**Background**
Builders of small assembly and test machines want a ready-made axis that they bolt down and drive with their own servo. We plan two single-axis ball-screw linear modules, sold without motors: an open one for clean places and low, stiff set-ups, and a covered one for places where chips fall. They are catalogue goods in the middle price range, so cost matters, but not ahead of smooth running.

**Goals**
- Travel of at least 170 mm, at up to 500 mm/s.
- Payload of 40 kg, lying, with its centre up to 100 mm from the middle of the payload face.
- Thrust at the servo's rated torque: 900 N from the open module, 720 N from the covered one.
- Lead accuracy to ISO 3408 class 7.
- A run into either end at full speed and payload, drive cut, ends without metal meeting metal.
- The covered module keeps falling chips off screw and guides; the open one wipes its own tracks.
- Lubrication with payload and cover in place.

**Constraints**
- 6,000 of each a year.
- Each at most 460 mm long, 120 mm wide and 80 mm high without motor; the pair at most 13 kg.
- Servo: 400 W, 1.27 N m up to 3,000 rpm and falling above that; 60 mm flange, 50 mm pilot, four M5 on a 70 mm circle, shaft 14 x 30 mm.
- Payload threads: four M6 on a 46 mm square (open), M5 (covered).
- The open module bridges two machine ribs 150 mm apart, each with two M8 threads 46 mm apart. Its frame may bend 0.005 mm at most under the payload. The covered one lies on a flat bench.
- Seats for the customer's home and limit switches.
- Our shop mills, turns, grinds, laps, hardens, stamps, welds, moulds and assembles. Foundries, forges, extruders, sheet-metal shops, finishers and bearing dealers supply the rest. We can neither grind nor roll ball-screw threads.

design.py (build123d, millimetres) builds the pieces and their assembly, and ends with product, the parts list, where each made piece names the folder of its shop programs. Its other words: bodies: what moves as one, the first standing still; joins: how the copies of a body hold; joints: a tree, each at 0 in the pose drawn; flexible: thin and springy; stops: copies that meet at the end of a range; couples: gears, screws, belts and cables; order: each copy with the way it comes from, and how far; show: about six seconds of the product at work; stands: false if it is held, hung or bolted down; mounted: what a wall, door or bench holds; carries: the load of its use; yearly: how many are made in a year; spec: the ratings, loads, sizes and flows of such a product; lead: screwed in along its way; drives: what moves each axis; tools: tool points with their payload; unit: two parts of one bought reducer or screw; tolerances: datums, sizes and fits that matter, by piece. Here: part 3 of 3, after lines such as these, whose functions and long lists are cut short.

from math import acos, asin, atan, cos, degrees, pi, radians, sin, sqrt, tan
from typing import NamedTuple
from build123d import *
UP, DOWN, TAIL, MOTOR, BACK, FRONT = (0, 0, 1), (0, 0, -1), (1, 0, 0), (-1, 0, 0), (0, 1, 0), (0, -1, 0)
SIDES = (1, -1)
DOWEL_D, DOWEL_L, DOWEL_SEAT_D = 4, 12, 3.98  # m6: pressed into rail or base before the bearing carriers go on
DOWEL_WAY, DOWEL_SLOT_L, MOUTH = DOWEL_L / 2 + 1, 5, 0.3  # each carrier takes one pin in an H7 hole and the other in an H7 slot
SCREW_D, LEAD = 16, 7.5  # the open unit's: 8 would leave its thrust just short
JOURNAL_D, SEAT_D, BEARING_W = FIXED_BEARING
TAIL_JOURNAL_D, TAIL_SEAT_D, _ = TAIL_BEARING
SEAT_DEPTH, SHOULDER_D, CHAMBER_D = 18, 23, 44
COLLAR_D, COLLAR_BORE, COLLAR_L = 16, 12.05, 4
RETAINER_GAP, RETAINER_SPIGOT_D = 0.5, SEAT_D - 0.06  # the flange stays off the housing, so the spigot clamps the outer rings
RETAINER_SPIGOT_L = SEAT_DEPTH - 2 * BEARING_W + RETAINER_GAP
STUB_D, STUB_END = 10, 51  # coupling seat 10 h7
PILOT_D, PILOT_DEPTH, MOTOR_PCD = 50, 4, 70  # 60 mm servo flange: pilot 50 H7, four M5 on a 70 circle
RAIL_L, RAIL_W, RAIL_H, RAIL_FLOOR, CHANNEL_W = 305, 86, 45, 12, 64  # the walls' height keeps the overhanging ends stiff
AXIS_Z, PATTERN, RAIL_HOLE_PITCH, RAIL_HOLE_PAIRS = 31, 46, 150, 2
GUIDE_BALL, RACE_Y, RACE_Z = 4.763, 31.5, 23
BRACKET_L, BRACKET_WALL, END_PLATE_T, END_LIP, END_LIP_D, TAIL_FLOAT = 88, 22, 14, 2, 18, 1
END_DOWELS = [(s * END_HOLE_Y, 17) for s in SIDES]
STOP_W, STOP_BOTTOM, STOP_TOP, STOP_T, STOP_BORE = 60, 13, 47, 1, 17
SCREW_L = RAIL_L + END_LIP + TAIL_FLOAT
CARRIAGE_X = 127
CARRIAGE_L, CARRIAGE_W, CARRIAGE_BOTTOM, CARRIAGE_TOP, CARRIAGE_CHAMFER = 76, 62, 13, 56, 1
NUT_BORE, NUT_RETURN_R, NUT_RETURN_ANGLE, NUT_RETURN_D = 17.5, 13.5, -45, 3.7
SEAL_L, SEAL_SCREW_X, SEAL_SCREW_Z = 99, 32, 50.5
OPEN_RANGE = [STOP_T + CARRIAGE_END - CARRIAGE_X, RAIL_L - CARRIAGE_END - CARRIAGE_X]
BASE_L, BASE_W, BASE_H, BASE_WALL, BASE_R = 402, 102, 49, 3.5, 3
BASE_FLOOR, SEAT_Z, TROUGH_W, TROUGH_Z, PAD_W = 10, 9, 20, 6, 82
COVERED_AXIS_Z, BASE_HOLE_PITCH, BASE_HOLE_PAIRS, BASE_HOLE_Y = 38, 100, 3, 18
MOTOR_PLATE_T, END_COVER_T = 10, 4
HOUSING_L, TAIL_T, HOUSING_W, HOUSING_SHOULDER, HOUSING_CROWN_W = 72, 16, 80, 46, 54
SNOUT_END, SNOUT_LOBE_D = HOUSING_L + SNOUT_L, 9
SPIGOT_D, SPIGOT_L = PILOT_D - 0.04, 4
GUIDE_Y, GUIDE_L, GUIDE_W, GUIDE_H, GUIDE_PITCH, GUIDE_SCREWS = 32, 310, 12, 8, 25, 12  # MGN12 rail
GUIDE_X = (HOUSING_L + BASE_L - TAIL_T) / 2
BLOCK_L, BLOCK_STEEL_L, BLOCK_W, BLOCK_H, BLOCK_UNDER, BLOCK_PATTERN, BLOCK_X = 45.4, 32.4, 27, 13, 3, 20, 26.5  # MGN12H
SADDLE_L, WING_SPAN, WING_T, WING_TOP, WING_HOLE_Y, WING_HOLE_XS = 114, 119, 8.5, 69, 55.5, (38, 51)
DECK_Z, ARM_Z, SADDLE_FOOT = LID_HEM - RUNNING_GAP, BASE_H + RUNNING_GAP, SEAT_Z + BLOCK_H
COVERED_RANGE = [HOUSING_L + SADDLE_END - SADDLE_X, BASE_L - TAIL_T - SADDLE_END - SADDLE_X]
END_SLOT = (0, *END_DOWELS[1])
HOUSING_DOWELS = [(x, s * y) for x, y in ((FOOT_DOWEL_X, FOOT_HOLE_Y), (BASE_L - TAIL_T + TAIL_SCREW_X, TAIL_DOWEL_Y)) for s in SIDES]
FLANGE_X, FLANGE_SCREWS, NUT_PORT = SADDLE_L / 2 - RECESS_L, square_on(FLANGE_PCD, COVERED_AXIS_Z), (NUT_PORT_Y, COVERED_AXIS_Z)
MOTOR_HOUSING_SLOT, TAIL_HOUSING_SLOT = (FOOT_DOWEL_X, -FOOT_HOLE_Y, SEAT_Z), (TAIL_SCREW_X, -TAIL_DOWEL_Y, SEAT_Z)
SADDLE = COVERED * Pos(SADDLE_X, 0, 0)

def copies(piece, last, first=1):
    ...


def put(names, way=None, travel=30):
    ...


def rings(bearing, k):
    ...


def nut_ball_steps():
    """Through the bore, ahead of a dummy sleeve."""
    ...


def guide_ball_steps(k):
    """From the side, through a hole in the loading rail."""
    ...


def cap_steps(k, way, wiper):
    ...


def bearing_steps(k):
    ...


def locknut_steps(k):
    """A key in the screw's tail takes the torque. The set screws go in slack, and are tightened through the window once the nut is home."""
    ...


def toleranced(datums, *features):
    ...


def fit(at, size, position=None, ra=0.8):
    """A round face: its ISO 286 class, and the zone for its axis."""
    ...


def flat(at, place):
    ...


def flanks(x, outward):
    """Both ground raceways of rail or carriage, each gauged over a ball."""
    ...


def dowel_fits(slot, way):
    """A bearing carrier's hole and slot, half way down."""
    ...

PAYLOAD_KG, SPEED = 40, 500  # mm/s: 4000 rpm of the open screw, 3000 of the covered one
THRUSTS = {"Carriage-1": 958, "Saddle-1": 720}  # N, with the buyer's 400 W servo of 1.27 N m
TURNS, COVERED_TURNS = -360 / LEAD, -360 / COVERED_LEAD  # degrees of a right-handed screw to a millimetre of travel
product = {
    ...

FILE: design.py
    "tools": [{"on": "Carriage-1", "at": [CARRIAGE_X, 0, CARRIAGE_TOP], "payload_kg": PAYLOAD_KG},
              {"on": "Saddle-1", "at": (SADDLE * Pos(0, 0, WING_TOP)).position, "payload_kg": PAYLOAD_KG}],
    "carries": [{"on": ["Carriage-1"], "newtons": 10 * PAYLOAD_KG}, {"on": ["Saddle-1"], "newtons": 10 * PAYLOAD_KG}],
    "order": [
        put("Rail-1"), put(copies("Dowel", 2), MOTOR), put(copies("Dowel", 4, 3), TAIL),
        # A dummy sleeve and a loading rail keep the balls in until screw and rail take over; both tools are left out
        {"group": "carriage", "steps": [
            put("Carriage-1"), *cap_steps(1, TAIL, "Tail wiper-1"), *cap_steps(2, MOTOR, "Wiper-1"),
            *nut_ball_steps(), *guide_ball_steps(0), *guide_ball_steps(1),
            put("Top seal-1", BACK), put(copies("Top seal screw", 2), BACK), put("Top seal-2", FRONT), put(copies("Top seal screw", 4, 3), FRONT),
            put(["Grease nipple-1", "Bumper-1"], TAIL), put(copies("Bumper", 3, 2), MOTOR),
            {**put("Ball screw-1", TAIL, 250), "lead": LEAD, "at": [0, 0, AXIS_Z]}]},
        put("@carriage", TAIL, 380), put("Collar-1", MOTOR, 70),
        {"group": "bracket", "steps": [put("Motor bracket-1"), *bearing_steps(1), put("Stop plate-1", TAIL), put(copies("Stop plate screw", 2), TAIL)]},
        put("@bracket", MOTOR, 70), put(copies("Bracket screw", 4), MOTOR, 110),
        put("End plate-1", TAIL), put(copies("End plate screw", 4), TAIL), put(rings("Tail", 1), TAIL), put("Circlip-1", TAIL), *locknut_steps(1),

        put("Base-1", UP, 80),
        put(copies("Profile rail", 2), UP, 70), put(copies("Rail screw", 2 * GUIDE_SCREWS), UP, 70),
        # The blocks slide onto their rails from the keepers that they come on
        put(["Guide block-2", "Guide block-4"], TAIL, 150), put(copies("Oil felt", 2), TAIL, 150), put(["Guide block-1", "Guide block-3"], TAIL, 150),
        {"group": "saddle", "steps": [put("Saddle-1"), put("Oiler-1", BACK), put("Oiler-2", FRONT),
                                      put(copies("Bumper", 5, 4), TAIL), put(copies("Bumper", 7, 6), MOTOR)]},
        put("@saddle", UP, 80), put(copies("Saddle screw", 16), UP, 70), put(copies("Dowel", 8, 5), UP, 70),
        {"group": "housing", "steps": [put("Motor housing-1"), *bearing_steps(2)]},
        put("@housing", UP, 80), put(copies("Foot screw", 4), UP, 80),
        {"group": "screw", "steps": [put(["Rolled ball screw-1", "Ball nut-1"]), put("Nut nipple-1", TAIL), put("Collar-2", MOTOR, 70)]},
        put("@screw", TAIL, 380),
        # The tail housing's empty bore passes over the journal high enough to drop onto the dowels
        {"put": ["Tail housing-1"], "path": [(0, 0, DOWEL_WAY), (2 * TAIL_T, 0, 0)]}, put(copies("Housing screw", 2), UP, 80),
        put(rings("Tail", 2), TAIL, 80), put("Circlip-2", TAIL, 80), *locknut_steps(2),
        put(copies("Flange screw", 4), TAIL, 80),
        put("Motor plate-1", MOTOR), put(copies("Motor plate screw", 4), MOTOR),
        put("End cover-1", TAIL, 80), put(copies("End cover screw", 2), TAIL, 80),
        put("Lid-1", UP), put(copies("Lid screw", 4), UP),
    ],
    "show": [
        {"move": {"open screw": OPEN_RANGE[1] * TURNS, "covered screw": COVERED_RANGE[0] * COVERED_TURNS}, "seconds": 2},
        {"move": {"open screw": OPEN_RANGE[0] * TURNS, "covered screw": COVERED_RANGE[1] * COVERED_TURNS}, "seconds": 2.5},
        {"move": {"open screw": 0, "covered screw": 0}, "seconds": 1.5},
    ],
    "stands": False,
    "mounted": ["Rail-1", "Base-1"],
    "spec": {
        "grams": 11500,
        "mates": [["Motor bracket-1", f"PCD {MOTOR_PCD}"], ["Motor plate-1", f"PCD {MOTOR_PCD}"], ["Carriage-1", f"holes {PATTERN}"],
                  ["Carriage-1", "M6"], ["Saddle-1", "M5"]],
        "loads": [{"on": name, "newtons": thrust, "way": TAIL} for name, thrust in THRUSTS.items()],
        "rpm": 60 * SPEED / LEAD,
    },
    # Raceways, nut, dowels and bearing seats are each held within 0.02 of their place, so that the screws line up without fitting
    "tolerances": {
        "Rail": toleranced([(RAIL_L / 2, RACE_Y, 0), (RAIL_L / 2, -RAIL_W / 2, RACE_Z)], *flanks(RAIL_L / 2, 1),
                           *(fit((x, y, z + DOWEL_SEAT_D / 2), "H6", 0.02) for x in (DOWEL_L / 4, RAIL_L - DOWEL_L / 4) for y, z in END_DOWELS)),
        "Carriage": toleranced([(SEAL_SCREW_X, PATTERN / 2, CARRIAGE_TOP), (0, -CARRIAGE_W / 2, AXIS_Z)], *flanks(0, -1),
                               {"at": (0, 0, AXIS_Z), "d": NUT_BORE, "size": "H8", "position": 0.02}),
        "Ball screw": toleranced([(JOURNAL_D / 2, 0, -BEARING_W), (TAIL_JOURNAL_D / 2, 0, SCREW_L + BEARING_W / 2)],
                                 fit((JOURNAL_D / 2, 0, -BEARING_W), "h5", ra=0.4), fit((STUB_D / 2, 0, BEARING_W - STUB_END), "h7", 0.02),
                                 fit((TAIL_JOURNAL_D / 2, 0, SCREW_L + BEARING_W / 2), "h5", 0.02, 0.4)),
        "Motor bracket": toleranced([(0, 0, STOP_TOP)], fit((BEARING_W - BRACKET_WALL, SEAT_D / 2, AXIS_Z), "H7", 0.02),
                                    fit((PILOT_DEPTH / 2 - BRACKET_L, PILOT_D / 2, AXIS_Z), "H7", 0.03), *dowel_fits(END_SLOT, TAIL)),
        "End plate": toleranced([(0, 0, STOP_TOP)], fit((BEARING_W, TAIL_SEAT_D / 2, AXIS_Z), "H7", 0.02), *dowel_fits(END_SLOT, MOTOR)),
        "Bearing retainer": toleranced([((SHOULDER_D + SEAT_D) / 4, 0, RETAINER_SPIGOT_L)], fit((RETAINER_SPIGOT_D / 2, 0, RETAINER_SPIGOT_L / 2), "h8")),
        "Collar": toleranced([((COLLAR_D + COLLAR_BORE) / 4, 0, 0)], fit((COLLAR_BORE / 2, 0, COLLAR_L / 2), "H8"),
                             flat(((COLLAR_D + COLLAR_BORE) / 4, 0, COLLAR_L), 0.01)),
        "Base": toleranced([(BASE_L / 2, 0, 0), (GUIDE_X, GUIDE_Y - GUIDE_W / 2, (SEAT_Z + BASE_FLOOR) / 2)],
                           *(flat((GUIDE_X, s * GUIDE_Y, SEAT_Z), 0.02) for s in SIDES),
                           flat((GUIDE_X, GUIDE_W / 2 - GUIDE_Y, (SEAT_Z + BASE_FLOOR) / 2), 0.02),
                           *(fit((x, y + DOWEL_SEAT_D / 2, SEAT_Z - DOWEL_L / 4), "H7", 0.04) for x, y in HOUSING_DOWELS)),
        "Saddle": toleranced([(BLOCK_X, GUIDE_Y, SADDLE_FOOT)], flat((BLOCK_X, -GUIDE_Y, SADDLE_FOOT), 0.015), flat((FLANGE_X, *NUT_PORT), 0.03),
                             *(flat((BLOCK_X, s * WING_HOLE_Y, WING_TOP), 0.03) for s in SIDES),
                             *(fit((DOWEL_D / 2, s * WING_HOLE_Y, WING_TOP - DOWEL_D), "H7", 0.03) for s in SIDES)),
        "Motor housing": toleranced([(HOUSING_L / 2, 0, SEAT_Z)], fit((SNOUT_END - BEARING_W, SEAT_D / 2, COVERED_AXIS_Z), "H7", 0.02),
                                    fit((-SPIGOT_L / 2, SPIGOT_D / 2, COVERED_AXIS_Z), "js7", 0.03), *dowel_fits(MOTOR_HOUSING_SLOT, DOWN)),
        "Tail housing": toleranced([(TAIL_T / 2, 0, SEAT_Z)], fit((TAIL_T / 2, 0, COVERED_AXIS_Z + TAIL_SEAT_D / 2), "H7", 0.02),
                                   *dowel_fits(TAIL_HOUSING_SLOT, DOWN)),
        "Motor plate": toleranced([(0, 0, SEAT_Z)], fit((-MOTOR_PLATE_T / 2, PILOT_D / 2, COVERED_AXIS_Z), "H7"), flat((-MOTOR_PLATE_T, 0, SEAT_Z), 0.03)),
    },
}
